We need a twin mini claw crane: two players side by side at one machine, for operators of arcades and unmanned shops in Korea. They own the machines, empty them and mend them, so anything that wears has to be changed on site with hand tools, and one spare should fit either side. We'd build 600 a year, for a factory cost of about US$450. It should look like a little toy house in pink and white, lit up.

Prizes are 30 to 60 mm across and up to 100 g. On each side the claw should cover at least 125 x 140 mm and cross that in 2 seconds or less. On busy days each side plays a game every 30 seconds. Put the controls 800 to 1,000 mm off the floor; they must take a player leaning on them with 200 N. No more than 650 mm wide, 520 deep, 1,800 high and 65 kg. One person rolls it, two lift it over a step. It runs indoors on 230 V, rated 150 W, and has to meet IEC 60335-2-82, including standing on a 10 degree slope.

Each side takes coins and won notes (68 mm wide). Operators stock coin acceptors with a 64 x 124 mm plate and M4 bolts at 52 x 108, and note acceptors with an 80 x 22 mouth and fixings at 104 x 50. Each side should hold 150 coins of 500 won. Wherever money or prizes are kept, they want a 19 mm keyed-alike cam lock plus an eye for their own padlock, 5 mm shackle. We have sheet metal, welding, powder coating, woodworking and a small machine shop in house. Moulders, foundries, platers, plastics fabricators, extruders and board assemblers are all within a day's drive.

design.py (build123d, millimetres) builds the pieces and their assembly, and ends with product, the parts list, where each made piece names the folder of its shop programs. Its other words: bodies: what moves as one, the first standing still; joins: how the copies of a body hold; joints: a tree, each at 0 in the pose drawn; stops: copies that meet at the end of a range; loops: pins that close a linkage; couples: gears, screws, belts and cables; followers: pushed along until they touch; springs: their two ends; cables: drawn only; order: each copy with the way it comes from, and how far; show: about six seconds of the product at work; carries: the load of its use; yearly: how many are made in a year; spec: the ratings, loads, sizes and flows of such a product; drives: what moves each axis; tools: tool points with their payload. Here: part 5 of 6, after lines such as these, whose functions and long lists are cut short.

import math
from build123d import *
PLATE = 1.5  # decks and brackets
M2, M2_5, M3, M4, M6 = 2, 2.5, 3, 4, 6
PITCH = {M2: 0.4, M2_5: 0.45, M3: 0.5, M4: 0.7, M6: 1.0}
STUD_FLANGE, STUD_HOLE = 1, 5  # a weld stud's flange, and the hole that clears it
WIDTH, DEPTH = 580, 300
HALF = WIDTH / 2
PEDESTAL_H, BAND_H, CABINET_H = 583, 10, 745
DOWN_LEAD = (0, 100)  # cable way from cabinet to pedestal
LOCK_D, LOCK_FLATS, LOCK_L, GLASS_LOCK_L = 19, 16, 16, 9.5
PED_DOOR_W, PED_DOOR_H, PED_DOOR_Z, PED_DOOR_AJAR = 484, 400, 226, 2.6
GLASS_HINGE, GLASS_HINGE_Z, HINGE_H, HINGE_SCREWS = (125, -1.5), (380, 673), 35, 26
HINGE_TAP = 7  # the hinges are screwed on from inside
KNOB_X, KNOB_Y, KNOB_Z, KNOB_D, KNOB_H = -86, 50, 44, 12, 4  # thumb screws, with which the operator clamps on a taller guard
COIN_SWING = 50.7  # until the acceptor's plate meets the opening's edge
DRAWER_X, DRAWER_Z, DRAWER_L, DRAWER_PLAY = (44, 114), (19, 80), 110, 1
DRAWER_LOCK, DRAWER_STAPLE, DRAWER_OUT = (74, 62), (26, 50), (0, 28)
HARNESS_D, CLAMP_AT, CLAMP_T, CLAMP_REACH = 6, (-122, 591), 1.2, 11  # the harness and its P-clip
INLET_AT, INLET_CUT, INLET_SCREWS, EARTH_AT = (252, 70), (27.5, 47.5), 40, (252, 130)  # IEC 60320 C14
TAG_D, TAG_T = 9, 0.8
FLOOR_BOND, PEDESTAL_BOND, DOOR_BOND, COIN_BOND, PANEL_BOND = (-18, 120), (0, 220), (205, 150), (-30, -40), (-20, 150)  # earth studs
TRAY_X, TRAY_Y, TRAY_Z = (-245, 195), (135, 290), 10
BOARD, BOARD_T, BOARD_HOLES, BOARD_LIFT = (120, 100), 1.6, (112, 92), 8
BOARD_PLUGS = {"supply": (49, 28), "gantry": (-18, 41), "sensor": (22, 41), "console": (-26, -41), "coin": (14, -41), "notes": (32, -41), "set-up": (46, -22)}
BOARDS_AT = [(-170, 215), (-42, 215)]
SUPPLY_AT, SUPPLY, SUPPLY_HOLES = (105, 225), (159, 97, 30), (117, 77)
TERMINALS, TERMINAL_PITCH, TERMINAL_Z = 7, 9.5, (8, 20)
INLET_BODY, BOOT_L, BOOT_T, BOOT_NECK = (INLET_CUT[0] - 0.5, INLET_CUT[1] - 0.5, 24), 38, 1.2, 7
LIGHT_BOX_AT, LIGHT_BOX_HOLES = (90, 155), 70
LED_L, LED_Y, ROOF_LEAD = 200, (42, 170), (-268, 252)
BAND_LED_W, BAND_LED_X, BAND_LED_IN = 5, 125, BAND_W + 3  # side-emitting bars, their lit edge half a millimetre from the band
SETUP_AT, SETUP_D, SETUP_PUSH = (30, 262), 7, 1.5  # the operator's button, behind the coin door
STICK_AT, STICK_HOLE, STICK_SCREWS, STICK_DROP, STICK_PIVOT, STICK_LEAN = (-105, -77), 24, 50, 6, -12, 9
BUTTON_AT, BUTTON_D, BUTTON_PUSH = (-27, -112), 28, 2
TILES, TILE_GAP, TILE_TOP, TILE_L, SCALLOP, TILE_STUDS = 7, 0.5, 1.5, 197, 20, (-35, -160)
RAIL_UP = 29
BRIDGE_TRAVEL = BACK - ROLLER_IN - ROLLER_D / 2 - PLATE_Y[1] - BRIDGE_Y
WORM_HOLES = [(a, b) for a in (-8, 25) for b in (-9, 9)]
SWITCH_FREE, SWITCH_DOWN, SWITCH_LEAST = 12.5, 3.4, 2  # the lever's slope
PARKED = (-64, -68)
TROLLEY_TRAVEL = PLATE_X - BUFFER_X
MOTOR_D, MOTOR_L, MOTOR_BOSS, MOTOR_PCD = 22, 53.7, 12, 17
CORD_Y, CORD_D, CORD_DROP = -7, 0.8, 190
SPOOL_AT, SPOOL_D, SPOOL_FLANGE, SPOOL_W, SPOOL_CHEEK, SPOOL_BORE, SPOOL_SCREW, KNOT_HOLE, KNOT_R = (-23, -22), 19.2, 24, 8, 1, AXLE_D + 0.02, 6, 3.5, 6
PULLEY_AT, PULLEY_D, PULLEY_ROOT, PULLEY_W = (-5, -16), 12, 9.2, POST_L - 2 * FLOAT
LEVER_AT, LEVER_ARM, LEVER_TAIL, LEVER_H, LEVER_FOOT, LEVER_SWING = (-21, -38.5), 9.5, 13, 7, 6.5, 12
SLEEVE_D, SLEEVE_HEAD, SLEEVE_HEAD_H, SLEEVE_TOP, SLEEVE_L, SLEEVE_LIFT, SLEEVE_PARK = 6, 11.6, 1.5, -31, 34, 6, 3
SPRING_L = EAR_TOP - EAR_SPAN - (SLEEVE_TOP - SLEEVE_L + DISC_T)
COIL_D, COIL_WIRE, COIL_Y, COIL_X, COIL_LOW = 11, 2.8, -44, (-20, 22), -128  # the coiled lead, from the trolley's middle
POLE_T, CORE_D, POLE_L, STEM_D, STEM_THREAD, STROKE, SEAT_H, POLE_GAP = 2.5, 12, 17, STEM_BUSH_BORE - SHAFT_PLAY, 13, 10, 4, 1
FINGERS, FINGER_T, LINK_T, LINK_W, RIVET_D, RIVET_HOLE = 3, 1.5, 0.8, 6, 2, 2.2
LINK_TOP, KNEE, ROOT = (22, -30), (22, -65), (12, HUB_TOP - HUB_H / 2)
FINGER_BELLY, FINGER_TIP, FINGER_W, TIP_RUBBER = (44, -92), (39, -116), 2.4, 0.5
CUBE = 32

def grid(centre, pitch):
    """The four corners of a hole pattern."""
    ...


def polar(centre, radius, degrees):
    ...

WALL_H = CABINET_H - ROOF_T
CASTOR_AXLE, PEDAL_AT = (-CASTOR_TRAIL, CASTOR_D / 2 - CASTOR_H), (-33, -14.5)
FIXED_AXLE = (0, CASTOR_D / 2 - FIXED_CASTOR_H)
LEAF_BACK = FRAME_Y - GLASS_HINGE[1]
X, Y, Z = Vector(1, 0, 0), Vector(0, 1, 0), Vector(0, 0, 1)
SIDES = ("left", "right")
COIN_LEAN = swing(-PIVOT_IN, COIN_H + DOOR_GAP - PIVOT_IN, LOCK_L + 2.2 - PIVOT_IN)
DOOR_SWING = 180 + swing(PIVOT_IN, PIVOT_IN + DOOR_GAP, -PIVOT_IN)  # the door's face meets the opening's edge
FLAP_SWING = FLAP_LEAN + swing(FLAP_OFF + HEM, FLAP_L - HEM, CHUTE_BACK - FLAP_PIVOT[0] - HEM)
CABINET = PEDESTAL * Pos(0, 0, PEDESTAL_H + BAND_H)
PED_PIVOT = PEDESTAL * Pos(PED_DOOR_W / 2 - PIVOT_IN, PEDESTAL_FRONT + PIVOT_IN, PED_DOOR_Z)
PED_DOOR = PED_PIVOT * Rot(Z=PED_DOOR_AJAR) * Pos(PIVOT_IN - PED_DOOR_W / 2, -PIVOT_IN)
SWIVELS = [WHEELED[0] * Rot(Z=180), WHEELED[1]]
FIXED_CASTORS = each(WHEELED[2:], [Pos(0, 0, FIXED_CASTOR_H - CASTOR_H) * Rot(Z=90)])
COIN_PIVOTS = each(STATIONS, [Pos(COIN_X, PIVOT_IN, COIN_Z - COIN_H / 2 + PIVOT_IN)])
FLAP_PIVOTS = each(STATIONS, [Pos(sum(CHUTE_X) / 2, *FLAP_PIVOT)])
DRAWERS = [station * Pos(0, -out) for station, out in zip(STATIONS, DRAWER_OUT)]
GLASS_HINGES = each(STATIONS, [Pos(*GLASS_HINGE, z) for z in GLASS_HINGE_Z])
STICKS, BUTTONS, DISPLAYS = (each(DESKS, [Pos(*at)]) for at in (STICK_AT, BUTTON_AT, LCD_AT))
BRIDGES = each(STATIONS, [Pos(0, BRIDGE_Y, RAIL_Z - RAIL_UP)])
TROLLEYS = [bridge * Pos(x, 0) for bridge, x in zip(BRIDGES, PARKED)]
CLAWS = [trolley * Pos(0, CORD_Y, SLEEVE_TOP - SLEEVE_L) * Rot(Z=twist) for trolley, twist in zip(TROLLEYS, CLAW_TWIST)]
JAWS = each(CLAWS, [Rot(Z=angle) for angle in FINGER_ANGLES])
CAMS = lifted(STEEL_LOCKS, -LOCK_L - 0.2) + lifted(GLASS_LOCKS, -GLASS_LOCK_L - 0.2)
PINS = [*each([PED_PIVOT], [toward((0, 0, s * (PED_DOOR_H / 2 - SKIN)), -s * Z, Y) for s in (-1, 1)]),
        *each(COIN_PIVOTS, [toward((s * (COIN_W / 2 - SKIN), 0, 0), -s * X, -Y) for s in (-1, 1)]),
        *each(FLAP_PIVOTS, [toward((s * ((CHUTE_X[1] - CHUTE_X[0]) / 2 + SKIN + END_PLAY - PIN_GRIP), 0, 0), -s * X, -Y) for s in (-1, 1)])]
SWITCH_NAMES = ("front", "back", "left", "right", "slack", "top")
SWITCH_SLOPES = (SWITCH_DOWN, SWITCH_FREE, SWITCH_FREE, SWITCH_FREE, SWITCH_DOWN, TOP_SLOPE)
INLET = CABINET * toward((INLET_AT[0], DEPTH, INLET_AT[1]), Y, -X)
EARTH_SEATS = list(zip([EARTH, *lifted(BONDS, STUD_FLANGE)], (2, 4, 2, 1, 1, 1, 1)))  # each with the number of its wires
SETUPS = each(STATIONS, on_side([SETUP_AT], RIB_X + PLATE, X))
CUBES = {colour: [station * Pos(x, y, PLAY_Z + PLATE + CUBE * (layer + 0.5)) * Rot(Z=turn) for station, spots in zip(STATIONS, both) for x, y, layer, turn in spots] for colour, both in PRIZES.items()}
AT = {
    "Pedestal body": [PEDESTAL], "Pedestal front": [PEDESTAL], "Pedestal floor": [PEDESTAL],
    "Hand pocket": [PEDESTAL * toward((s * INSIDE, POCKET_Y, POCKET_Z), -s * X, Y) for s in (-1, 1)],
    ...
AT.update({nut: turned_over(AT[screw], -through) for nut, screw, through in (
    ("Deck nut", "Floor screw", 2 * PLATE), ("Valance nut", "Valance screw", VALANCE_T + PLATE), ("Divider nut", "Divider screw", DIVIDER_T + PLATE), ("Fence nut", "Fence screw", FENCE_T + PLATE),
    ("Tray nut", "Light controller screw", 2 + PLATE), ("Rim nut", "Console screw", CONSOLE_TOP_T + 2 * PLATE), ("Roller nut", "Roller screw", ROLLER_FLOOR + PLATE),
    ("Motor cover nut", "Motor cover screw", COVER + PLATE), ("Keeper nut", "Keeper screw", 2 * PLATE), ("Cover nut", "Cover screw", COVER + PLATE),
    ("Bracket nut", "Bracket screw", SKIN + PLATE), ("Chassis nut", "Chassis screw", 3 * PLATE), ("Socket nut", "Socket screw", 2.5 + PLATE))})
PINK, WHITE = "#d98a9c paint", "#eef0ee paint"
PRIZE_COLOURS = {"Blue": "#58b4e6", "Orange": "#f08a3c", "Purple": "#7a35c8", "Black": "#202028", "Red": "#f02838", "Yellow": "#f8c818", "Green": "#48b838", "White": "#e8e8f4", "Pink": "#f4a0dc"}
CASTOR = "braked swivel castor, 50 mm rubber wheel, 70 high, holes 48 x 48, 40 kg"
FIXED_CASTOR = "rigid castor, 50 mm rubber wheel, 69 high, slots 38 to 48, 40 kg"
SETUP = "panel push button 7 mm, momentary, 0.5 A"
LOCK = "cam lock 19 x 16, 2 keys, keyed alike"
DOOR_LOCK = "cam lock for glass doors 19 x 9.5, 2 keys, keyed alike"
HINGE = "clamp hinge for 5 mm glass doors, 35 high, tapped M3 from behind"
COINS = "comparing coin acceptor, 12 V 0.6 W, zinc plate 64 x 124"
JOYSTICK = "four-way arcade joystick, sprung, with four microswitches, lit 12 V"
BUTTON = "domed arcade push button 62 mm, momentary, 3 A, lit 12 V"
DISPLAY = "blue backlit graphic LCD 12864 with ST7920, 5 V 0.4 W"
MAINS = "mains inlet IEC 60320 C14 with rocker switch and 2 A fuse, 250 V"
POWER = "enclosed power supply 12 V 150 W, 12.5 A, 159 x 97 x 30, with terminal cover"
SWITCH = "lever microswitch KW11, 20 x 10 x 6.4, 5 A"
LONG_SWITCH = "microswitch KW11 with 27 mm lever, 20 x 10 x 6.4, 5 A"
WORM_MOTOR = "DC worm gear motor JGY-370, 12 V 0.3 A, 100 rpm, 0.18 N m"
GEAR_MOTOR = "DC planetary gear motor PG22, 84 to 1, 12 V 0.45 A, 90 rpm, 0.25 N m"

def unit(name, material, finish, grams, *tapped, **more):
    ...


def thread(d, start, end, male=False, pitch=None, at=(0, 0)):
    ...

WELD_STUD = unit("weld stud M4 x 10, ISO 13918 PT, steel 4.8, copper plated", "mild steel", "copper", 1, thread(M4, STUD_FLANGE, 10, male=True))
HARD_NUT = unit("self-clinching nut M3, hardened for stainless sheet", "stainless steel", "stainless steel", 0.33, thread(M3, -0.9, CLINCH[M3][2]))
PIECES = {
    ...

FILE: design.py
    "Console bolt": {"bought": "ISO7380 M4x6", "finish": "stainless steel"},
    "Divider screw": {"bought": "ISO7045 M3x8"},
    "Fence screw": {"bought": "ISO7045 M3x6"},
    "Chassis screw": {"bought": "ISO7045 M3x6"},
    "Tray screw": {"bought": "ISO7045 M3x6"},
    "Board screw": {"bought": "ISO7045 M3x6"},
    "Joystick screw": {"bought": "ISO7045 M3x6"},
    "Guide screw": {"bought": "ISO7045 M3x6"},
    "Inlet screw": {"bought": "ISO10642 M3x8"},
    "Floor screw": {"bought": "ISO7045 M3x5"},
    "Roller screw": {"bought": "ISO7045 M3x5"},
    "Light controller screw": {"bought": "ISO7045 M3x5"},
    "Cap screw": {"bought": "ISO7045 M3x5"},
    "Keeper screw": {"bought": "ISO7045 M3x5"},
    "Bracket screw": {"bought": "ISO7045 M3x5"},
    "Post screw": {"bought": "ISO7045 M3x5"},
    "Supply screw": {"bought": "ISO7045 M3x4"},
    "Console screw": {"bought": "ISO7380 M3x8", "finish": "stainless steel"},
    "Rail screw": {"bought": "ISO7380 M3x8", "finish": "stainless steel"},
    "Valance screw": {"bought": "ISO7380 M3x4", "finish": "stainless steel"},
    "Motor cover screw": {"bought": "ISO7380 M3x4", "finish": "stainless steel"},
    "Cover screw": {"bought": "ISO7380 M3x4", "finish": "stainless steel"},
    "Hinge screw": {"bought": "ISO7380 M3x8", "finish": "stainless steel"},
    "Stub screw": {"bought": "ISO7380 M3x6", "finish": "stainless steel"},
    "Bridge motor screw": {"bought": "ISO7380 M3x6", "finish": "stainless steel"},
    "Display screw": {"bought": "ISO7045 M2.5x5"},
    "Motor screw": {"bought": "ISO7045 M2.5x5"},
    "Switch screw": {"bought": "ISO7045 M2x10"},
    "Top switch screw": {"bought": "ISO7045 M2x12"},
    "Socket screw": {"bought": "ISO7045 M2x6"},
    "Collar screw": {"bought": "ISO4026 M3x8"},
    "Spool screw": {"bought": "ISO4026 M3x6"},
    "Collar set screw": {"bought": "ISO4026 M3x3"},
    "Castor nut": {"bought": "CLINCH M6"},
    "Section nut": {"bought": "CLINCH M6"},
    "Service nut": {"bought": "CLINCH M4"},
    "Console nut": {"bought": "CLINCH M4"},
    "Roof nut": {"bought": "CLINCH M4"},
    "Acceptor stud nut": {"bought": "ISO4032 M3"},
    "Window nut": {"bought": "ISO4032 M3"},
    "Mirror nut": {"bought": "ISO4032 M3"},
    "Inlet nut": {"bought": "ISO4032 M3"},
    "Speaker nut": {"bought": "ISO4032 M3"},
    "Sensor nut": {"bought": "ISO4032 M3"},
    "Reader nut": {"bought": "ISO4032 M3"},
    "Acceptor nut": {"bought": "ISO4032 M4"},
    "Hub nut": {"bought": "ISO4032 M4"},
    "Earth nut": {"bought": "ISO10511 M4"},
    "Rod nut": {"bought": "ISO10511 M4"},
    "Clamp nut": {"bought": "ISO10511 M4"},
    "Note clamp nut": {"bought": "ISO10511 M4"},
    "Socket nut": {"bought": "ISO4032 M2"},
    "Supply washer": {"bought": "ISO7089 M3"},
    "Rail shim": {"bought": "ISO7089 M3"},
    "Deck nut": {"bought": "CLINCH M3"},
    "Valance nut": {"bought": "CLINCH M3"},
    "Divider nut": {"bought": "CLINCH M3"},
    "Fence nut": {"bought": "CLINCH M3"},
    "Tray nut": {"bought": "CLINCH M3"},
    "Rim nut": {"bought": "CLINCH M3"},
    "Roller nut": {"bought": "CLINCH M3"},
    "Motor cover nut": HARD_NUT,
    "Keeper nut": HARD_NUT,
    "Cover nut": HARD_NUT,
    "Bracket nut": HARD_NUT,
    "Chassis nut": HARD_NUT,
    "Bonding stud": WELD_STUD,
    "Clamp stud": WELD_STUD,
    "Note clamp stud": WELD_STUD,
    "Band spacer": unit("aluminium round spacer M6 x 10, plain, outside 12", "aluminium", "aluminium", 2.2),
    "Harness clamp": unit("nylon P-clip for a 6 mm cable and an M4 stud", "PA6", "black plastic", 0.65),
    "Note lead clamp": unit("nylon P-clip for a 7 mm cable and an M4 stud", "PA6", "black plastic", 0.7),
    "Lead tie": unit("nylon cable tie 2.5 wide, drawn tight on the lead", "PA6", "black plastic", 0.1),
    "Lead sleeve": unit("rubber cable sleeve 2.8 x 4, 5 long", "rubber", "black rubber", 0.04),
    "Finger sleeve": unit("silicone rubber end cap, 2 mm bore, 0.5 wall, 16 long", "rubber", "black rubber", 0.09),
    "Plunger seat": unit("nylon spacer 10.2 x 12 x 4", "PA6", "white plastic", 0.14),
    "Stem bush": unit("plain bush 10 x 11 x 6, plastic", "filled pa6 with solid lubricant", "white plastic", 0.14),
    "Hub ring": unit("toothed push-on retainer for a 4 mm shaft", "spring steel", "blackened steel", 0.2),
    "Bridge gear ring": unit("toothed push-on retainer for a 6 mm shaft", "spring steel", "blackened steel", 0.35),
    "Setup button": unit(SETUP, "brass", "nickel", 2.5, thread(SETUP_D, 5, -PLATE, male=True, pitch=0.75)),
    "Setup plunger": unit(SETUP, "PA6", "red plastic", 0.1),
    "Setup nut": unit("panel nut M7 x 0.75", "brass", "nickel", 0.8, thread(SETUP_D, 0, 2, pitch=0.75)),
    "Tile nut": unit("flange nut M3, DIN 6923", "steel", "zinc steel", 0.7, thread(M3, 0, 4)),
    "Fence knob": unit("nylon knurled thumb screw M3 x 8, head 12", "PA6", "white plastic", 0.55, thread(M3, 0, -8, male=True)),

    "Fence knob nut": unit("nylon knurled thumb nut M3, 12 across", "PA6", "white plastic", 0.5, thread(M3, 0, KNOB_H)),
    "Acceptor stud": {"bought": "STUD M3x10", "finish": WHITE},
    "Window stud": {"bought": "STUD M3x12", "finish": WHITE},
    "Mirror stud": {"bought": "STUD M3x8", "finish": WHITE},
    "Sensor stud": {"bought": "STUD M3x8", "finish": WHITE},
    "Reader stud": {"bought": "STUD M3x8", "finish": PINK},
    "Speaker stud": unit("weld stud M3 x 8, ISO 13918 PT, steel 4.8, copper plated", "mild steel", "copper", 0.5, thread(M3, STUD_FLANGE, 8, male=True)),
    "Tile stud": unit("weld stud M3 x 8, ISO 13918 PT, steel 4.8, copper plated", "mild steel", "copper", 0.5, thread(M3, STUD_FLANGE, 8, male=True)),
    "Earth stud": {"bought": "STUD M4x10"},
    "Earth tag": unit("ring terminal M4, earth", "copper", "tin", 0.35),
    "Tray standoff": {"bought": "STANDOFF M3x10"},
    "Board standoff": {"bought": "STANDOFF M3x8"},
    "Joystick standoff": {"bought": "STANDOFF M3x6"},
    "Display standoff": {"bought": "STANDOFF M2.5x10"},
    "Pin clip": {"bought": "DIN6799 3.2"},
    "Axle clip": {"bought": "DIN6799 3.2"},
    "Shaft clip": {"bought": "DIN6799 4"},
    "Idler clip": {"bought": "DIN6799 4"},
    "Thrust washer": unit("nylon washer 4.3 x 7 x 1", "PA6", "white plastic", 0.03),
    "Link rivet": {"bought": "RIVET 2x3.7"},
    "Root rivet": {"bought": "RIVET 2x5"},
    "Grommet": unit("rubber grommet for a 16 mm hole, 16 x 12, 1.5 mm panel", "rubber", "black rubber", 1.3),
    "Deck edging": unit("grommet strip for 1.5 mm sheet, cut to 53 mm", "rubber", "black rubber", 0.2),
    "Winch grommet": unit("thin-wall rubber grommet for an 8 mm hole, 1.5 mm panel", "rubber", "black rubber", 0.1),
    "Door bumper": {"bought": "FOOT 8x3", "finish": "clear"},
    "Shaft bush": unit("flanged plain bush 6 x 8 x 4, flange 12, plastic", "filled pa6 with solid lubricant", "white plastic", 0.2),
    "Axle bush": unit("flanged plain bush 4 x 5.5 x 4, flange 9.5, plastic", "filled pa6 with solid lubricant", "white plastic", 0.12),
    "Castor plate": unit(CASTOR, "zinc steel", "zinc steel", 86),
    "Castor fork": unit(CASTOR, "zinc steel", "zinc steel", 111),
    "Castor wheel": unit(CASTOR, "rubber", "black rubber", 36),
    "Castor pedal": unit(CASTOR, "zinc steel", "black lacquer", 26),
    "Rear castor bracket": unit(FIXED_CASTOR, "zinc steel", "zinc steel", 101),
    "Rear castor wheel": unit(FIXED_CASTOR, "rubber", "black rubber", 36),
    "Lock barrel": unit(LOCK, "zinc die-cast", "chrome", 17.6, thread(LOCK_D, 0, -LOCK_L, male=True, pitch=1)),
    "Lock plug": unit(LOCK, "zinc die-cast", "chrome", 14, thread(M4, -LOCK_L - 2.1, 3 - LOCK_L)),
    "Lock nut": unit("panel nut M19 x 1", "zinc steel", "zinc steel", 3.2, thread(LOCK_D, 0, 3, pitch=1)),
    "Door lock barrel": unit(DOOR_LOCK, "zinc die-cast", "chrome", 12, thread(LOCK_D, 0, -GLASS_LOCK_L, male=True, pitch=1)),
    "Door lock plug": unit(DOOR_LOCK, "zinc die-cast", "chrome", 9, thread(M4, -GLASS_LOCK_L - 2.1, 3 - GLASS_LOCK_L)),
    "Door lock nut": unit("panel nut M19 x 1", "zinc steel", "zinc steel", 3.2, thread(LOCK_D, 0, 3, pitch=1)),
    "Hinge leaf": unit(HINGE, "zinc die-cast", "chrome", 18, threads=[{"male": False, "d": M3, "pitch": PITCH[M3], "from": [0, LEAF_BACK, z], "to": [0, LEAF_BACK - HINGE_TAP, z]}
                                                                      for z in (-HINGE_SCREWS / 2, HINGE_SCREWS / 2)]),
    "Hinge clamp": unit(HINGE, "zinc die-cast", "chrome", 38),
    "Banknote acceptor": unit("banknote acceptor with stacker, 12 V 6 W, pulse output", "ABS", "black plastic", 600),
    "Coin acceptor": unit(COINS, "ABS", "chrome", 320),
    "Acceptor lamp": unit(COINS, "PC", "#3346ff plastic", 0.1),
    "Joystick base": unit(JOYSTICK, "PA6", "black plastic", 85),
    "Joystick shaft": unit(JOYSTICK, "steel", "chrome", 25, thread(M6, 28, 38, male=True)),
    "Joystick ball": unit("faceted joystick ball top, 36 mm, M6", "acrylic", "clear", 30, thread(M6, 28, 40)),
    "Dust washer": unit("joystick dust washer 44 mm", "PC", "clear", 1.6),
    "Button bezel": unit(BUTTON, "PC", "white plastic", 32, thread(BUTTON_D, 0, -24, male=True, pitch=1.5)),
    "Button cap": unit(BUTTON, "PC", "#5fc878 plastic", 6),
    "Button nut": unit("panel nut M28 x 1.5, nylon", "PA6", "black plastic", 3, thread(BUTTON_D, 0, 6, pitch=1.5)),
    "Display board": unit(DISPLAY, "glass-filled epoxy board", "black", 33),
    "Display screen": unit(DISPLAY, "glass and acrylic light guide", "#3346ff plastic", 36.4),
    "Speaker": unit("square loudspeaker 40 mm, 8 ohm 3 W", "steel", "black", 40),
    "Prize sensor": unit("prize sensor bar, four infrared reflex beams with background suppression, 12 V 0.5 W, NPN", "ABS", "black plastic", 26),
    "Power supply": unit(POWER, "aluminium", "aluminium", 480, *[thread(M3, 0, 3, at=spot) for spot in grid((0, 0), SUPPLY_HOLES)]),
    "Terminal cover": unit(POWER, "PC", "clear", 3),
    "Light controller": unit("RGB LED controller 12 V, 3 x 2 A, with a 3 A fuse", "ABS", "white plastic", 35),
    "LED bar": unit("self-adhesive LED bar 12 V 3 W, 200 x 8", "aluminium", "white, lit", 10),
    "Band LED bar": unit("self-adhesive side-emitting LED bar 12 V 3 W, 200 x 5", "aluminium", "white, lit", 3),
    "Mains inlet": unit(MAINS, "PA6", "black plastic", 28),
    "Mains rocker": unit(MAINS, "PC", "red plastic", 1.5),
    "Inlet boot": unit("insulating boot for a switched C14 inlet", "rubber", "black rubber", 10),
    "Boot tie": unit("nylon cable tie 3.6 wide, drawn tight as a hose clamp", "PA6", "white plastic", 0.8),
    "Harness socket": unit("keyed, latching harness connector, 16 way, 3 A, with screw ears and cable clamp", "PA6", "white plastic", 3),
    "Limit switch": unit(SWITCH, "PBT", "black plastic", 1.6),
    "Switch lever": unit(SWITCH, "stainless steel 301", "stainless steel", 0.15),
    "Top switch": unit(LONG_SWITCH, "PBT", "black plastic", 1.6),
    "Top switch lever": unit(LONG_SWITCH, "stainless steel 301", "stainless steel", 0.25),
    "Bridge motor": unit(WORM_MOTOR, "zinc alloy", "zinc steel", 147, *[thread(M3, 0, -5, at=spot) for spot in WORM_HOLES]),
    "Bridge motor shaft": unit(WORM_MOTOR, "steel", "steel", 5),
    "Gear motor": unit(GEAR_MOTOR, "steel and zinc", "steel", 80.5, *[thread(M2_5, 0, -4, at=polar((0, 0), MOTOR_PCD / 2, 90 * k)) for k in range(4)]),
    "Gear motor shaft": unit(GEAR_MOTOR, "steel C45", "steel", 2),
    "Drive band": unit("round drive belt 2 mm, endless, 175 long", "polyurethane", "green", 0.7, flexible=True),
    "Claw coil": unit("solenoid coil on a bobbin, 12 V 32 W, 4.5 ohm, 10% duty, with two leads", "copper", "copper", 58),
    "Lock cam": unit("straight cam 35 x 16 x 2 for a cam lock", "zinc steel", "zinc steel", 9.5),
    "Cam screw": {"bought": "ISO7045 M4x4"},
    **{f"{colour} prize": unit("lattice toy cube, 32 mm", "PP", f"{shade} plastic", 9, prop=True) for colour, shade in PRIZE_COLOURS.items()},
}
PLACE = {f"{name}-{k + 1}": place for name, places in {**AT, **{f"{colour} prize": spots for colour, spots in CUBES.items()}}.items() for k, place in enumerate(places)}


def every(*names):
    return [f"{name}-{k + 1}" for name in names for k in range(len(AT[name]))]


def some(name, *numbers):
    return [f"{name}-{number}" for number in numbers]


def own(station, *names):
    """The copies that belong to the left station, 0, or the right one, 1."""
    return [copy for name in names for copy in every(name)[station * len(AT[name]) // 2:(station + 1) * len(AT[name]) // 2]]


def point(frame, *spot):
    return [round(value, 3) for value in (frame * Pos(*spot)).position]


def heading(frame, way=Z):
    return [round(value, 6) + 0.0 for value in (frame * Pos(way)).position - frame.position]


def lock(k):
    """Lock k, in the order of the cams: what stays in the door, and what turns."""
    barrels, plugs, nuts = (every(f"Lock {part}", f"Door lock {part}") for part in ("barrel", "plug", "nut"))
    return [barrels[k], nuts[k]], [plugs[k], *some("Lock cam", k + 1), *some("Cam screw", k + 1)]


def switch_parts(station, k):
    """Switch k of a station: its case, its lever, its two screws and its tapped plate."""
    cases, levers, screws = (own(station, *names) for names in (("Limit switch", "Top switch"), ("Switch lever", "Top switch lever"), ("Switch screw", "Top switch screw")))
    return cases[k], levers[k], screws[2 * k:2 * k + 2], own(station, "Switch plate")[k]


def bonded(k):
    """Bonding stud k of a door or panel, with its one tag and its nut."""
    return some("Bonding stud", k) + some("Earth tag", sum(wires for _, wires in EARTH_SEATS[:k + 1])) + some("Earth nut", k + 1)


BODIES, JOINTS, STOPS, LOOPS, COUPLES, FOLLOWERS, SPRINGS, DRIVES, TOOLS = {"frame": []}, [], [], [], [], [], [], [], []


def joint(name, kind, on, members, frame, way=Z, travel=None, stops=(), **more):
    """A body and the joint that moves it, which share their name."""
    BODIES[name] = members
    JOINTS.append({"name": name, "type": kind, "on": on, "moves": name, "at": point(frame, 0, 0, 0), "axis": heading(frame, way), **({"range": list(travel)} if travel else {}), **more})
    STOPS.extend({"joint": name, "at": end, "between": list(pair)} for end, pair in zip(travel or (), stops) if pair)


def locked_door(name, kind, members, k, frame, way, travel, stops, key=(0, 90), cam_out=False, **more):
    """A door and its lock; a cam that stands out is turned in before the door moves."""
    fixed, turning = lock(k)
    joint(name, kind, "frame", members + fixed, frame, way, travel, stops, **({"after": {f"{name} lock": key[1]}} if cam_out else {}), **more)
    joint(f"{name} lock", "hinge", name, turning, CAMS[k], -Z, key, holds_by=[fixed[0], turning[0]])


locked_door("pedestal door", "hinge", every("Pedestal door", "Banknote acceptor", "Acceptor stud", "Acceptor stud nut") + bonded(3) + every("Note clamp stud", "Note lead clamp", "Note clamp nut")[1::2], 0, PED_PIVOT, Z,
            (-PED_DOOR_AJAR, DOOR_SWING - PED_DOOR_AJAR), [("Pedestal door-1", "Door post-1"), ("Pedestal door-1", "Pedestal front-1")], cam_out=True, holds_by="hand")
joint("service panel lock", "hinge", "frame", lock(3)[1], CAMS[3], -Z, (-90, 0), holds_by=[part[0] for part in lock(3)])
joint("mains switch", "hinge", "frame", every("Mains rocker"), INLET * Pos(0, 14, 3), Y, (0, 18), holds_by=every("Mains inlet", "Mains rocker"))
for k, (castor, rear) in enumerate(zip(SWIVELS, FIXED_CASTORS), 1):
    joint(f"castor {k}", "hinge", "frame", some("Castor fork", k), castor)
    joint(f"castor wheel {k}", "hinge", f"castor {k}", some("Castor wheel", k), castor * Pos(CASTOR_AXLE[0], 0, CASTOR_AXLE[1]), Y)
    joint(f"castor brake {k}", "hinge", f"castor {k}", some("Castor pedal", k), castor * Pos(PEDAL_AT[0], 0, PEDAL_AT[1]), -Y, (0, 15), holds_by=some("Castor fork", k) + some("Castor pedal", k))
    joint(f"rear wheel {k}", "hinge", "frame", some("Rear castor wheel", k), rear * Pos(FIXED_AXLE[0], 0, FIXED_AXLE[1]), Y)

CORD_PER_DEGREE = math.radians(SPOOL_D + CORD_D) / 2
for s, name in enumerate(SIDES):
    n = s + 1
    bridge, trolley, claw, plunger = (f"{name} {part}" for part in ("bridge", "trolley", "claw", "grip"))
    switches, rollers = [switch_parts(s, k) for k in range(len(SWITCH_NAMES))], own(s, "Stop roller")
    switch_cases = [[case, *screws, plate] for case, _, screws, plate in switches]
    sockets, socket_screws, socket_nuts = (own(s, part) for part in ("Harness socket", "Socket screw", "Socket nut"))

    # Doors and controls
    locked_door(f"{name} coin door", "hinge", own(s, "Coin door", "Coin door staple", "Coin acceptor", "Acceptor lamp", "Acceptor bolt", "Acceptor nut") + bonded(3 + n), n, COIN_PIVOTS[s], X,
                (-COIN_LEAN, COIN_SWING - COIN_LEAN), [own(s, "Coin door", "Coin door stop"), (f"Coin acceptor-{n}", "Cabinet shell-1")], cam_out=True, holds_by="hand")
    locked_door(f"{name} drawer", "slide", own(s, "Drawer front", "Drawer box"), n + 3, DRAWERS[s] * Pos(DRAWER_LOCK[0], 0, DRAWER_Z[0]), -Y,
                (-DRAWER_OUT[s], DRAWER_L - DRAWER_OUT[s]), [(f"Drawer front-{n}", "Cabinet shell-1")], key=(-90, 0), comes_out=True)
    locked_door(f"{name} clear door", "hinge", own(s, "Clear door", "Hinge clamp"), n + 5, GLASS_HINGES[2 * s], Z, (0, 100), [(f"Clear door-{n}", own(s, "Door bumper")[0])], holds_by="hand")
    joint(f"{name} flap", "hinge", "frame", own(s, "Prize flap"), FLAP_PIVOTS[s], X, (0, FLAP_SWING), [(f"Prize flap-{n}", "Cabinet shell-1"), own(s, "Prize flap", "Chute")], holds_by="hand")
    joint(f"{name} joystick", "ball", "frame", own(s, "Joystick shaft", "Joystick ball"), STICKS[s] * Pos(0, 0, STICK_PIVOT), Z, (-STICK_LEAN, STICK_LEAN), holds_by=own(s, "Joystick base", "Joystick shaft"))
    joint(f"{name} button", "slide", "frame", own(s, "Button cap"), BUTTONS[s], -Z, (0, BUTTON_PUSH), holds_by=own(s, "Button bezel", "Button cap"))
    joint(f"{name} set-up button", "slide", "frame", own(s, "Setup plunger"), SETUPS[s], -Z, (0, SETUP_PUSH), holds_by=own(s, "Setup button", "Setup plunger"))

    # Bridge: worm motor, two gears, the drive shaft, and bands to the idlers
    joint(bridge, "slide", "frame", own(s, "Motor plate", "End plate", "Motor cover", "Motor cover screw", "Trolley rod", "Rod nut", "Left rail keeper", "Right rail keeper", "Keeper screw", "Shaft bush",
                                        "Idler stub", "Stub screw", "Idler clip", "Drive band", "Bridge motor", "Bridge motor screw", "Keeper nut", "Motor cover nut")
          + sum(switch_cases[:2], []) + sockets[:1] + socket_screws[:2] + socket_nuts[:2],
          BRIDGES[s] * Pos(0, 0, RAIL_UP), Y, (0, BRIDGE_TRAVEL), [(f"End plate-{n}", rollers[1]), (f"End plate-{n}", rollers[3])])
    gears, wheels = own(s, "Bridge gear"), own(s, "Bridge wheel")
    joint(f"{name} drive shaft", "hinge", bridge, own(s, "Drive shaft", "Shaft collar", "Collar screw", "Shaft clip") + wheels + gears[:1], AT["Drive shaft"][s])
    joint(f"{name} bridge rotor", "hinge", bridge, own(s, "Bridge motor shaft", "Bridge gear ring") + gears[1:], PLACE[gears[1]])
    COUPLES += [{"follows": f"{name} drive shaft", "drive": bridge, "between": [wheels[0], own(s, "Rail")[0]], "friction": True},
                {"follows": f"{name} bridge rotor", "drive": f"{name} drive shaft", "ratio": -1, "between": gears[::-1]}]
    for k, (idler, wheel_copy, band) in enumerate(zip(own(s, "Bridge idler"), wheels, own(s, "Drive band")), 1):
        joint(f"{name} idler {k}", "hinge", bridge, [idler], PLACE[idler])
        COUPLES.append({"follows": f"{name} idler {k}", "drive": f"{name} drive shaft", "between": [idler, wheel_copy], "belt": band})

    # Trolley: one pinion drives both axles
    joint(trolley, "slide", bridge, own(s, "Trolley base", "Carriage", "Winch plate", "Trolley cover", "Chassis screw", "Cover screw", "Axle bush", "Gear motor", "Motor screw", "Lever pin",
                                        "Winch post", "Post screw", "Cord guard", "Sleeve bracket", "Bracket screw", "Winch grommet", "Lead tie", "Cover nut", "Bracket nut", "Chassis nut")
          + sum(switch_cases[2:], []) + sockets[1:] + socket_screws[2:] + socket_nuts[2:] + some("Pin clip", len(PINS) + n) + some("Thrust washer", 1 + n),
          TROLLEYS[s], X, (-TROLLEY_TRAVEL - PARKED[s], TROLLEY_TRAVEL - PARKED[s]), [own(s, "Trolley base", "Motor plate"), own(s, "Trolley base", "End plate")])
    gears, wheels, clips, rotors = (own(s, part) for part in ("Trolley gear", "Trolley wheel", "Axle clip", "Gear motor shaft"))
    for k, axle in enumerate(own(s, "Trolley axle")):
        joint(f"{name} axle {k + 1}", "hinge", trolley, [axle, gears[k], *wheels[2 * k:2 * k + 2], *clips[2 * k:2 * k + 2]], PLACE[axle])
    joint(f"{name} trolley rotor", "hinge", trolley, [rotors[0], gears[2], f"Hub ring-{n}"], PLACE[gears[2]])
    COUPLES += [{"follows": f"{name} axle 1", "drive": trolley, "between": [wheels[0], own(s, "Trolley rod")[0]], "friction": True},
                {"follows": f"{name} trolley rotor", "drive": f"{name} axle 1", "ratio": -1, "between": [gears[2], gears[0]]},
                {"follows": f"{name} axle 2", "drive": f"{name} trolley rotor", "ratio": -1, "between": gears[1:]}]

    # Winch. The controller shorts the motor at the top switch; the slack switch ends the drop.
    # The claw drops open over the field; its whole drop is down the chute, where it must be shut
    joint(f"{name} winch", "hinge", trolley, [rotors[1], *own(s, "Spool", "Spool screw")], AT["Spool"][s], -Z, (0, CORD_DROP / CORD_PER_DEGREE), after={plunger: STROKE})
    joint(f"{name} pulley", "hinge", trolley, own(s, "Cord pulley"), AT["Cord pulley"][s])
    joint(f"{name} slack lever", "hinge", trolley, own(s, "Slack lever", "Guide post", "Guide screw"), AT["Slack lever"][s], Y, (0, LEVER_SWING), 2 * [own(s, "Guide screw", "Winch plate")], holds_by="load")
    joint(f"{name} guide roller", "hinge", f"{name} slack lever", own(s, "Cord guide"), AT["Cord guide"][s])
    joint(f"{name} top stop", "slide", trolley, own(s, "Stop sleeve", "Stop disc"), AT["Stop sleeve"][s], Z, (-SLEEVE_PARK, SLEEVE_LIFT - SLEEVE_PARK),
          [own(s, "Stop sleeve", "Sleeve bracket"), own(s, "Stop disc", "Sleeve bracket")])
    BODIES[trolley].append(f"Sleeve spring-{n}")
    COUPLES.append({"follows": claw, "drive": f"{name} winch", "ratio": CORD_PER_DEGREE, "drum": f"Spool-{n}"})
    FOLLOWERS.append({"joint": f"{name} top stop", "between": own(s, "Stop disc", "Claw cap"), "toward": -1})
    SPRINGS.append({"copy": f"Sleeve spring-{n}", "from": [f"{name} top stop", point(AT["Sleeve spring"][s], 0, 0, 0)], "to": [trolley, point(AT["Sleeve spring"][s], 0, 0, SPRING_L)]})
    pressed_by = (rollers[0], rollers[2], f"Motor plate-{n}", f"End plate-{n}", f"Slack lever-{n}", f"Stop sleeve-{n}")
    for k, (which, (_, lever, _, _), slope, by) in enumerate(zip(SWITCH_NAMES, switches, SWITCH_SLOPES, pressed_by)):
        joint(f"{name} {which} switch", "hinge", bridge if k < 2 else trolley, [lever], PLACE[lever], Z, (SWITCH_LEAST - slope, SWITCH_FREE - slope))
        FOLLOWERS.append({"joint": f"{name} {which} switch", "between": [lever, by], "toward": 1})

    # Claw: the coil draws the plunger up and closes the fingers; their weight opens them
    rivets, links = own(s, "Link rivet"), own(s, "Link")
    joint(claw, "cord", trolley, own(s, "Claw housing", "Claw cap", "Link collar", "Pole piece", "Claw coil", "Cap screw", "Collar set screw", "Plunger seat", "Stem bush", "Lead sleeve") + rivets[::2],
          TROLLEYS[s] * Pos(0, CORD_Y, PULLEY_AT[1]), -Z, (0, CORD_DROP))
    joint(plunger, "slide", claw, own(s, "Plunger", "Finger hub", "Hub nut", "Root rivet"), AT["Plunger"][s], Z, (0, STROKE), [own(s, "Plunger", "Plunger seat"), own(s, "Finger hub", "Claw housing")])
    for k, finger in enumerate(own(s, "Finger")):
        jaw = JAWS[FINGERS * s + k]
        joint(f"{name} finger {k + 1}", "hinge", plunger, [finger, own(s, "Finger sleeve")[k], rivets[2 * k + 1]], jaw * Pos(ROOT[0], 0, ROOT[1]), Y)
        joint(f"{name} links {k + 1}", "hinge", claw, links[2 * k:2 * k + 2], jaw * Pos(LINK_TOP[0], 0, LINK_TOP[1]), Y)
        LOOPS.append({"between": [f"{name} links {k + 1}", f"{name} finger {k + 1}"], "at": point(jaw, KNEE[0], 0, KNEE[1]), "axis": heading(jaw, Y)})

    # Bridge and trolley are rated at what their wheels grip, a fifth to a quarter of their load: they slip long before a motor stalls.
    # The winch's peak is at its driver's 0.6 A; the grip's two figures are the solenoid's pull when open and when shut, less its friction.
    motors = own(s, "Gear motor")
    DRIVES += [{"joint": bridge, "by": own(s, "Bridge motor", "Bridge motor shaft"), "rated": 2.9, "peak": 3.6, "speed": 105},
               {"joint": trolley, "by": [motors[0], rotors[0]], "rated": 1.6, "peak": 2, "speed": 94},
               {"joint": f"{name} winch", "by": [motors[1], rotors[1]], "rated": 0.25, "peak": 0.33, "speed": 540},
               {"joint": plunger, "by": own(s, "Claw coil", "Plunger"), "rated": 9.5, "peak": 19, "speed": 50}]
    TOOLS.append({"on": f"Finger hub-{n}", "at": point(CLAWS[s], 0, 0, FINGER_BELLY[1] - 10), "payload_kg": 0.1})

WON, GRIP_OFF, PINCH, PICK_DROP, FALL, CARRY_R = "Orange prize-1", 2.5, 5.1, 88, 180, 4000
HOME = CLAWS[0].position + X * GRIP_OFF
REACH = Vector(PLACE[WON].position.X - HOME.X, PLACE[WON].position.Y - HOME.Y)
CARRY = 2 * math.degrees(math.asin(REACH.length / 2 / CARRY_R))
joint("prize", "turn-slide", "frame", [WON], Pos(PLACE[WON].position - REACH / 2 + REACH.cross(Z).normalized() * CARRY_R), Z, loose=True, after={"prize.slide": PICK_DROP, "prize.turn": CARRY},
      range={"slide": [-FALL, PICK_DROP], "turn": [0, CARRY]})


def joined(how, first, second):
    """Each of the first copies to its share of the second."""
    first, second = (every(side) if isinstance(side, str) else side for side in (first, second))
    return [[copy, second[k * len(second) // len(first)], how] for k, copy in enumerate(first)]


def lies_on(prize):
    under = PLACE[prize].position - Z * CUBE
    cubes = [copy for copy in PLACE if " prize-" in copy and (PLACE[copy].position - under).length < CUBE / 2]
    return cubes[0] if cubes else every("Play floor")[under.X > 0]


FRAMES, WALLS = every("Door frame"), every("Cabinet shell", "Cabinet back")
RAIL_WALLS = [FRAMES[0], WALLS[1], FRAMES[1], WALLS[1]]
ROLLER_LEGS = [f"{hand} rail bracket-{2 * s + k}" for s in (0, 1) for hand, k in (("Left", 1), ("Right", 1), ("Right", 2), ("Left", 2))]
PRIZE_COPIES = [copy for copy in PLACE if " prize-" in copy]
JOINS = [
    *joined("weld", every("Pedestal front", "Pedestal floor", "Hand pocket"), "Pedestal body"), *joined("weld", every("Pedestal floor", "Door post", "Pedestal lug"), "Pedestal front"),
    *joined("weld", "Long staple", "Door post"), *joined("weld", "Drawer staple", "Cabinet shell"),
    *joined("weld", "Coin staple", "Cabinet shell"), *joined("weld", "Coin door staple", "Coin door"), *joined("weld", "Panel staple", "Cabinet back"),
    *joined("weld", every("Cabinet back", "Cabinet floor", "Deck", "Door frame", "Chute", "Drawer sleeve", "Coin door stop", "Pivot lug", "Console rib"), "Cabinet shell"),
    *joined("weld", "Well floor", "Chute"), *joined("weld", "Panel hook", "Service panel"), *joined("weld", "Note clamp stud", every("Pedestal body", "Pedestal door")),
    *joined("weld", every("Cabinet floor", "Deck", "Cable duct", "Clamp stud", "Panel keeper"), "Cabinet back"), *joined("weld", "Drawer lid", "Drawer sleeve"), *joined("weld", "Staple", FRAMES),
    *joined("weld", "Left rail bracket", RAIL_WALLS), *joined("weld", "Right rail bracket", RAIL_WALLS), *joined("weld", "Divider post", WALLS), *joined("weld", "Roof lug", 2 * WALLS),
    *joined("weld", "Drawer box", "Drawer front"), *joined("weld", "Console base", "Console wall"), *joined("weld", "Console rim", "Console wall"), *joined("weld", "Speaker stud", "Console base"),
    *joined("weld", every("Fascia", "Gable"), "Roof slope"), *joined("weld", "Chimney hood", "Chimney"), *joined("weld", "Chimney", some("White tile", 1, 3)),
    *joined("weld", "Tile stud", [f"{('Pink', 'White')[k % 2]} tile-{k // 2 + 1}" for k in range(TILES)]),
    *joined("weld", "Bonding stud", every("Cabinet floor", "Pedestal front", "Pedestal door", "Coin door", "Service panel")),
    # Self-clinching nuts, studs and standoffs hold by the sheet's metal flowing into their undercuts, and push-on retainers by their teeth: "press"
    *joined("press", "Deck nut", "Deck"), *joined("press", "Valance nut", FRAMES), *joined("press", "Divider nut", "Divider post"), *joined("press", "Fence nut", "Play floor"),
    *joined("press", "Tray nut", "Electrics tray"), *joined("press", "Rim nut", "Console rim"), *joined("press", "Roller nut", ROLLER_LEGS), *joined("press", "Motor cover nut", "Motor plate"),
    *joined("press", "Keeper nut", [keeper for s in (0, 1) for keeper in own(s, "Left rail keeper", "Right rail keeper")]),
    *joined("press", "Cover nut", "Trolley base"), *joined("press", "Bracket nut", "Winch plate"), *joined("press", "Chassis nut", "Winch plate"),
    *joined("press", "Hub ring", every("Gear motor shaft")[::2]), *joined("press", "Bridge gear ring", "Bridge motor shaft"), *joined("press", "Lead sleeve", "Claw housing"),
    *joined("press", "Stem bush", "Claw housing"), *joined("press", "Finger sleeve", "Finger"), *joined("press", "Reader stud", "Reader cover"),
    *joined("press", "Castor nut", "Pedestal floor"), *joined("press", every("Section nut", "Tray standoff"), "Cabinet floor"), *joined("press", every("Service nut", "Earth stud", "Mirror stud"), "Cabinet back"),
    *joined("press", "Acceptor stud", "Pedestal door"), *joined("press", "Window stud", "Cabinet shell"), *joined("press", "Sensor stud", "Chute"), *joined("press", "Inlet boot", "Mains inlet"),
    *joined("press", "Console nut", "Cabinet shell"), *joined("press", "Roof nut", 2 * every("Fascia")), *joined("press", "Board standoff", "Electrics tray"),
    *joined("press", "Joystick standoff", "Console panel"), *joined("press", "Display standoff", "Console panel"),
    *joined("press", "Shaft bush", own(0, "Motor plate", "End plate") + own(1, "Motor plate", "End plate")), *joined("press", "Axle bush", "Carriage"), *joined("press", "Stop disc", "Stop sleeve"),
    *joined("press", every("Bridge gear")[1::2], "Bridge motor shaft"), *joined("press", every("Trolley gear")[2::3], every("Gear motor shaft")[::2]),
    *joined("glue", "Mirror", "Cabinet back"), *joined("glue", "Gable diffuser", "Gable"), *joined("glue", "Door bumper", FRAMES),
    *joined("glue", "Band LED bar", "Pedestal front"), *joined("glue", "LED bar", "Ceiling"),
    *joined("clamp", "Boot tie", "Inlet boot"),
    *joined("clamp", "Hinge clamp", "Clear door"),  # by two grub screws inside each bought hinge
    *[[prize, lies_on(prize), "rests"] for prize in PRIZE_COPIES if prize != WON],
]


def via(body, frame, spot, way):
    return [body, point(frame, *spot), heading(frame, Vector(way).normalized())]


def run(body, frame, *legs):
    return [via(body, frame, spot, way) for spot, way in legs]


def fixed(*legs):
    return run("frame", CABINET, *legs)


def cable(d, colour, *runs):
    return {"d": d, "finish": colour, "through": [leg for legs in runs for leg in legs]}


def pair(d, colours, *runs):
    """Both wires of a circuit, side by side."""
    wires, before, across = ([], []), None, None
    for body, spot, way in cable(d, None, *runs)["through"]:
        ahead = Vector(way)
        if before is None:
            across = ahead.cross(X if abs(ahead.Z) > 0.5 else Z).normalized()
        elif before.dot(ahead) > -0.99:
            across -= (before + ahead) * (across.dot(ahead) / (1 + before.dot(ahead)))
        before = ahead
        for wire, hand in zip(wires, (-1, 1)):
            wire.append([body, point(Pos(*spot), *across * (hand * (d + 0.1) / 2)), way])
    return [cable(d, colour, wire) for colour, wire in zip(colours, wires)]


def coiled(upper, lower, frame, middle):
    """The turns of a coiled lead about a line; its first half hangs on one body, the rest on the other."""
    quarters, radius, legs = 4 * int(middle.length / (COIL_WIRE + 0.7)), (COIL_D - COIL_WIRE) / 2, []
    for k in range(quarters + 1):
        along, turn = middle % (k / quarters), k * math.pi / 2
        across = along.cross(Y).normalized()
        out = across * math.cos(turn) + along.cross(across) * math.sin(turn)
        legs.append(via(upper if 2 * k < quarters else lower, frame, middle @ (k / quarters) + out * radius, along.cross(out) + along * 0.13))
    return legs


def terminal(k, shift=0):
    """The supply's terminals, from the back: L, N, earth, 0 V twice, 12 V twice. The wires leave them to the right."""
    return Vector(SUPPLY_AT[0] + SUPPLY[0] / 2 - 1.5, SUPPLY_AT[1] + TERMINAL_PITCH * (3 - k), TRAY_Z + PLATE + sum(TERMINAL_Z) / 2 + shift)


def over_supply(k, shift, bend):
    """A wire leaves terminal k, and turns back over the supply."""
    start = terminal(k, shift)
    return fixed((start, X), (start + X * 4, X), (start + (4 + bend, 0, bend), Z), (start + (4, 0, 2 * bend), -X))


def from_inlet(x, z):
    """A wire from its tab on the inlet, through the neck of the boot."""
    tab, neck = (Vector(INLET_AT[0] + x * spread, 0, INLET_AT[1] + z * spread) for spread in (2.5, 1))
    return fixed((tab + Y * (DEPTH - INLET_BODY[2]), -Y), (neck + Y * (DEPTH - BOOT_L), -Y), (neck + Y * (DEPTH - BOOT_L - 9), -Y))


def through_clamp(body, clamp, d, across=0, way=1):
    """A lead through a P-clip for diameter d."""
    return run(body, clamp, *[((across - CLAMP_REACH, way * along, d / 2 + CLAMP_T), Y * way) for along in (-8, 6)])


def board_plug(s, name, shift=0):
    return (BOARDS_AT[s][0] + BOARD_PLUGS[name][0] + shift, BOARDS_AT[s][1] + BOARD_PLUGS[name][1], TRAY_Z + BOARD_LIFT + BOARD_T)


def tag(number, degrees, body="frame", leaving=True):
    """Where a wire leaves an earth tag, or comes to it."""
    out = Vector(*polar((0, 0), 1, degrees), 0.5)
    return run(body, AT["Earth tag"][number - 1], ((*polar((0, 0), TAG_D / 2, degrees), TAG_T / 2), out if leaving else -out))


def light_port(shift):
    return (LIGHT_BOX_AT[0] + shift, LIGHT_BOX_AT[1], TRAY_Z + PLATE + 20)


# Rails and loads
#   230 V, 0.7 A: inlet, its 2 A fuse and its switch, to the supply. The earth goes to its own stud on the cabinet, and on to the supply.
#       From the cabinet's floor, earth wires go to the pedestal and its door, to both coin doors and to the service panel; the studs are masked from paint.
#       The service panel's wire hangs in a loop, so that the panel can be lifted off and turned about.
#       The switch cuts every drive; the machine has no other stop button.
#   12 V, 12.5 A from the supply: 4.9 A at the peak to each controller board, behind its 6.3 A fuse; 2.5 A to the light controller, its 3 A fuse and ten LED bars.
#   5 V, 0.2 A from each board's regulator: processor and display.
#   Bridge, trolley and winch motors, 0.3 to 0.45 A, limited to 0.6 A: one DRV8871 each, through the gantry harness and its two sockets.
#   Claw coil, 2.7 A for half a second and then pulsed to set the grip: a MOSFET with its diode, through the harness and the coiled lead.
#   Six limit switches: processor inputs, through the harness. There are no encoders, brakes or fans.
#   Coin acceptor, banknote acceptor and prize sensor: a 12 V plug with one input each. Set-up button: a plug of its own.
#   Lamps in button and joystick, 0.1 A: a MOSFET on the board lights them for credit, play and a win.
#   Joystick, button, lamps, display and loudspeaker: the console plug's 14 cores, of which a pair for each is drawn
RED, BLACK, GREY, EARTH_GREEN = "red plastic", "black plastic", "light grey plastic", "green plastic"
LAMP, MOTOR, SIGNAL = (1.2, (GREY, GREY)), (1.3, (RED, BLACK)), (0.9, (BLACK, BLACK))
BAND_Z, BAR_Z, BAR_X, LAMP_Z = -BAND_H / 2, 0.7 - BAND_H, HALF - BAND_LED_IN, WALL_H - 1.5
BAR_NEAR, BAR_FAR, BAR_END = BAND_LED_X - LED_L / 2, BAND_LED_X + LED_L / 2, (DEPTH - LED_L) / 2
CABLES = [
    cable(2.6, "brown plastic", from_inlet(-1.4, -0.8), fixed(((236, 238, 55), (-1, 0, -1)), (terminal(0) + X * 8, -X), (terminal(0), -X))),
    cable(2.6, "blue plastic", from_inlet(1.4, -0.8), fixed(((238, 232, 52), (-1, 0, -1)), (terminal(1) + X * 8, -X), (terminal(1), -X))),
    cable(2.6, EARTH_GREEN, from_inlet(0, 1.6), fixed(((INLET_AT[0], 238, 88), Z), ((INLET_AT[0], 265, 108), Y)), tag(1, 270, leaving=False)),
    cable(2.6, EARTH_GREEN, tag(2, 180), fixed(((218, 240, 100), (-0.3, -1, -1.5)), ((212, 228, 45), -Z), (terminal(2) + X * 8, -X), (terminal(2), -X))),
    cable(2.2, EARTH_GREEN, tag(3, 10), fixed(((0, DOWN_LEAD[1] + 12, 16), -Y), ((0, DOWN_LEAD[1] + 3.7, 6), -Z), ((0, DOWN_LEAD[1] + 3.7, -16), -Z), ((0, 125, -32), Y)), tag(7, 90, leaving=False)),
    cable(2.2, EARTH_GREEN, tag(8, 0), fixed(((70, 205, -50), (1, -0.4, -1)), ((150, 170, -270), (0.3, -0.6, -1)), ((185, 100, -305), -Y), ((190, 10, -260), (0, -1, 0.5))), run("pedestal door", PED_DOOR, ((DOOR_BOND[0] - 20, 45, DOOR_BOND[1] - 40), -Y)), tag(9, 90, "pedestal door", False)),
    cable(2.2, EARTH_GREEN, tag(4, 180), fixed(((-45, 122, 30), Z), ((-70, 122, 95), (-1, -0.3, 0.6)), ((-105, 60, 105), -Y)), tag(10, 90, "left coin door", False)),
    cable(2.2, EARTH_GREEN, tag(5, 90), fixed(((-18, 142, 45), Z), ((20, 148, 125), X), ((150, 148, 125), X), ((185, 60, 105), -Y)), tag(11, 90, "right coin door", False)),
    cable(2.2, EARTH_GREEN, tag(6, 135), fixed(((-30, 135, 40), Z), ((-30, 210, 100), Y), ((-80, 270, 120), -X), ((-170, 275, 90), -Z), ((-80, 280, 60), X)), tag(12, 270, leaving=False)),
    cable(2.2, BLACK, over_supply(4, -3, 20), fixed(((150, 190, 62), (-1, -1, 0)), (light_port(22), -Z))),
    cable(2.2, RED, over_supply(6, -3, 18), fixed(((148, 178, 56), (-1, -1, 0)), (light_port(26), -Z))),
    *pair(*LAMP, fixed((light_port(-24), Z), ((12, 146, 58), (-1, -1, 0)), ((0, DOWN_LEAD[1] - 3, 30), -Z), ((0, DOWN_LEAD[1] - 3, 1), -Z), ((0, DOWN_LEAD[1] - 9, BAND_Z), -Y), ((0, 40, BAND_Z), -Y),
                         ((-BAR_NEAR, BAND_LED_IN, BAR_Z), -X))),
    *pair(*LAMP, fixed(((-BAR_NEAR - 4, BAND_LED_IN + 1, BAR_Z + 0.9), (1, 0, 0.3)), ((0, BAND_LED_IN + 1, BAND_Z), X), ((BAR_NEAR + 4, BAND_LED_IN + 1, BAR_Z + 0.9), (1, 0, -0.3)))),
    *pair(*LAMP, fixed(((-BAR_FAR, BAND_LED_IN, BAR_Z), -X), ((8 - BAR_X, BAND_LED_IN, BAR_Z), -X), ((-BAR_X, BAND_LED_IN + 8, BAR_Z), Y), ((-BAR_X, BAR_END, BAR_Z), Y))),
    *pair(*LAMP, fixed(((BAR_FAR, BAND_LED_IN, BAR_Z), X), ((238, 28, BAR_Z), Y), ((250, BAR_END - 7, BAR_Z), X), ((BAR_X - 7, BAR_END - 7, BAR_Z), X), ((BAR_X, BAR_END, BAR_Z), Y))),
    *pair(*LAMP, fixed((light_port(-8), Z), ((-100, 215, 215), -X), ((-280.5, 287, 280), Z), ((-280.5, 287, 320), Z), ((-284.5, 287, 560), Z), ((-284.5, 287, 670), Z), ((*ROOF_LEAD, 735), Z), ((*ROOF_LEAD, 752), Z), ((-256, 270, 768), (1, 1, 0)),
                         ((45 - HALF, (DEPTH + LED_L) / 2, CABINET_H + 1.5), -Y))),
    *pair(*LAMP, fixed(((45 - HALF, (DEPTH - LED_L) / 2, CABINET_H + 1.5), -Y), ((-230, 38, CABINET_H + 3), X), ((230, 38, CABINET_H + 3), X), ((HALF - 45, (DEPTH - LED_L) / 2, CABINET_H + 1.5), Y))),
]
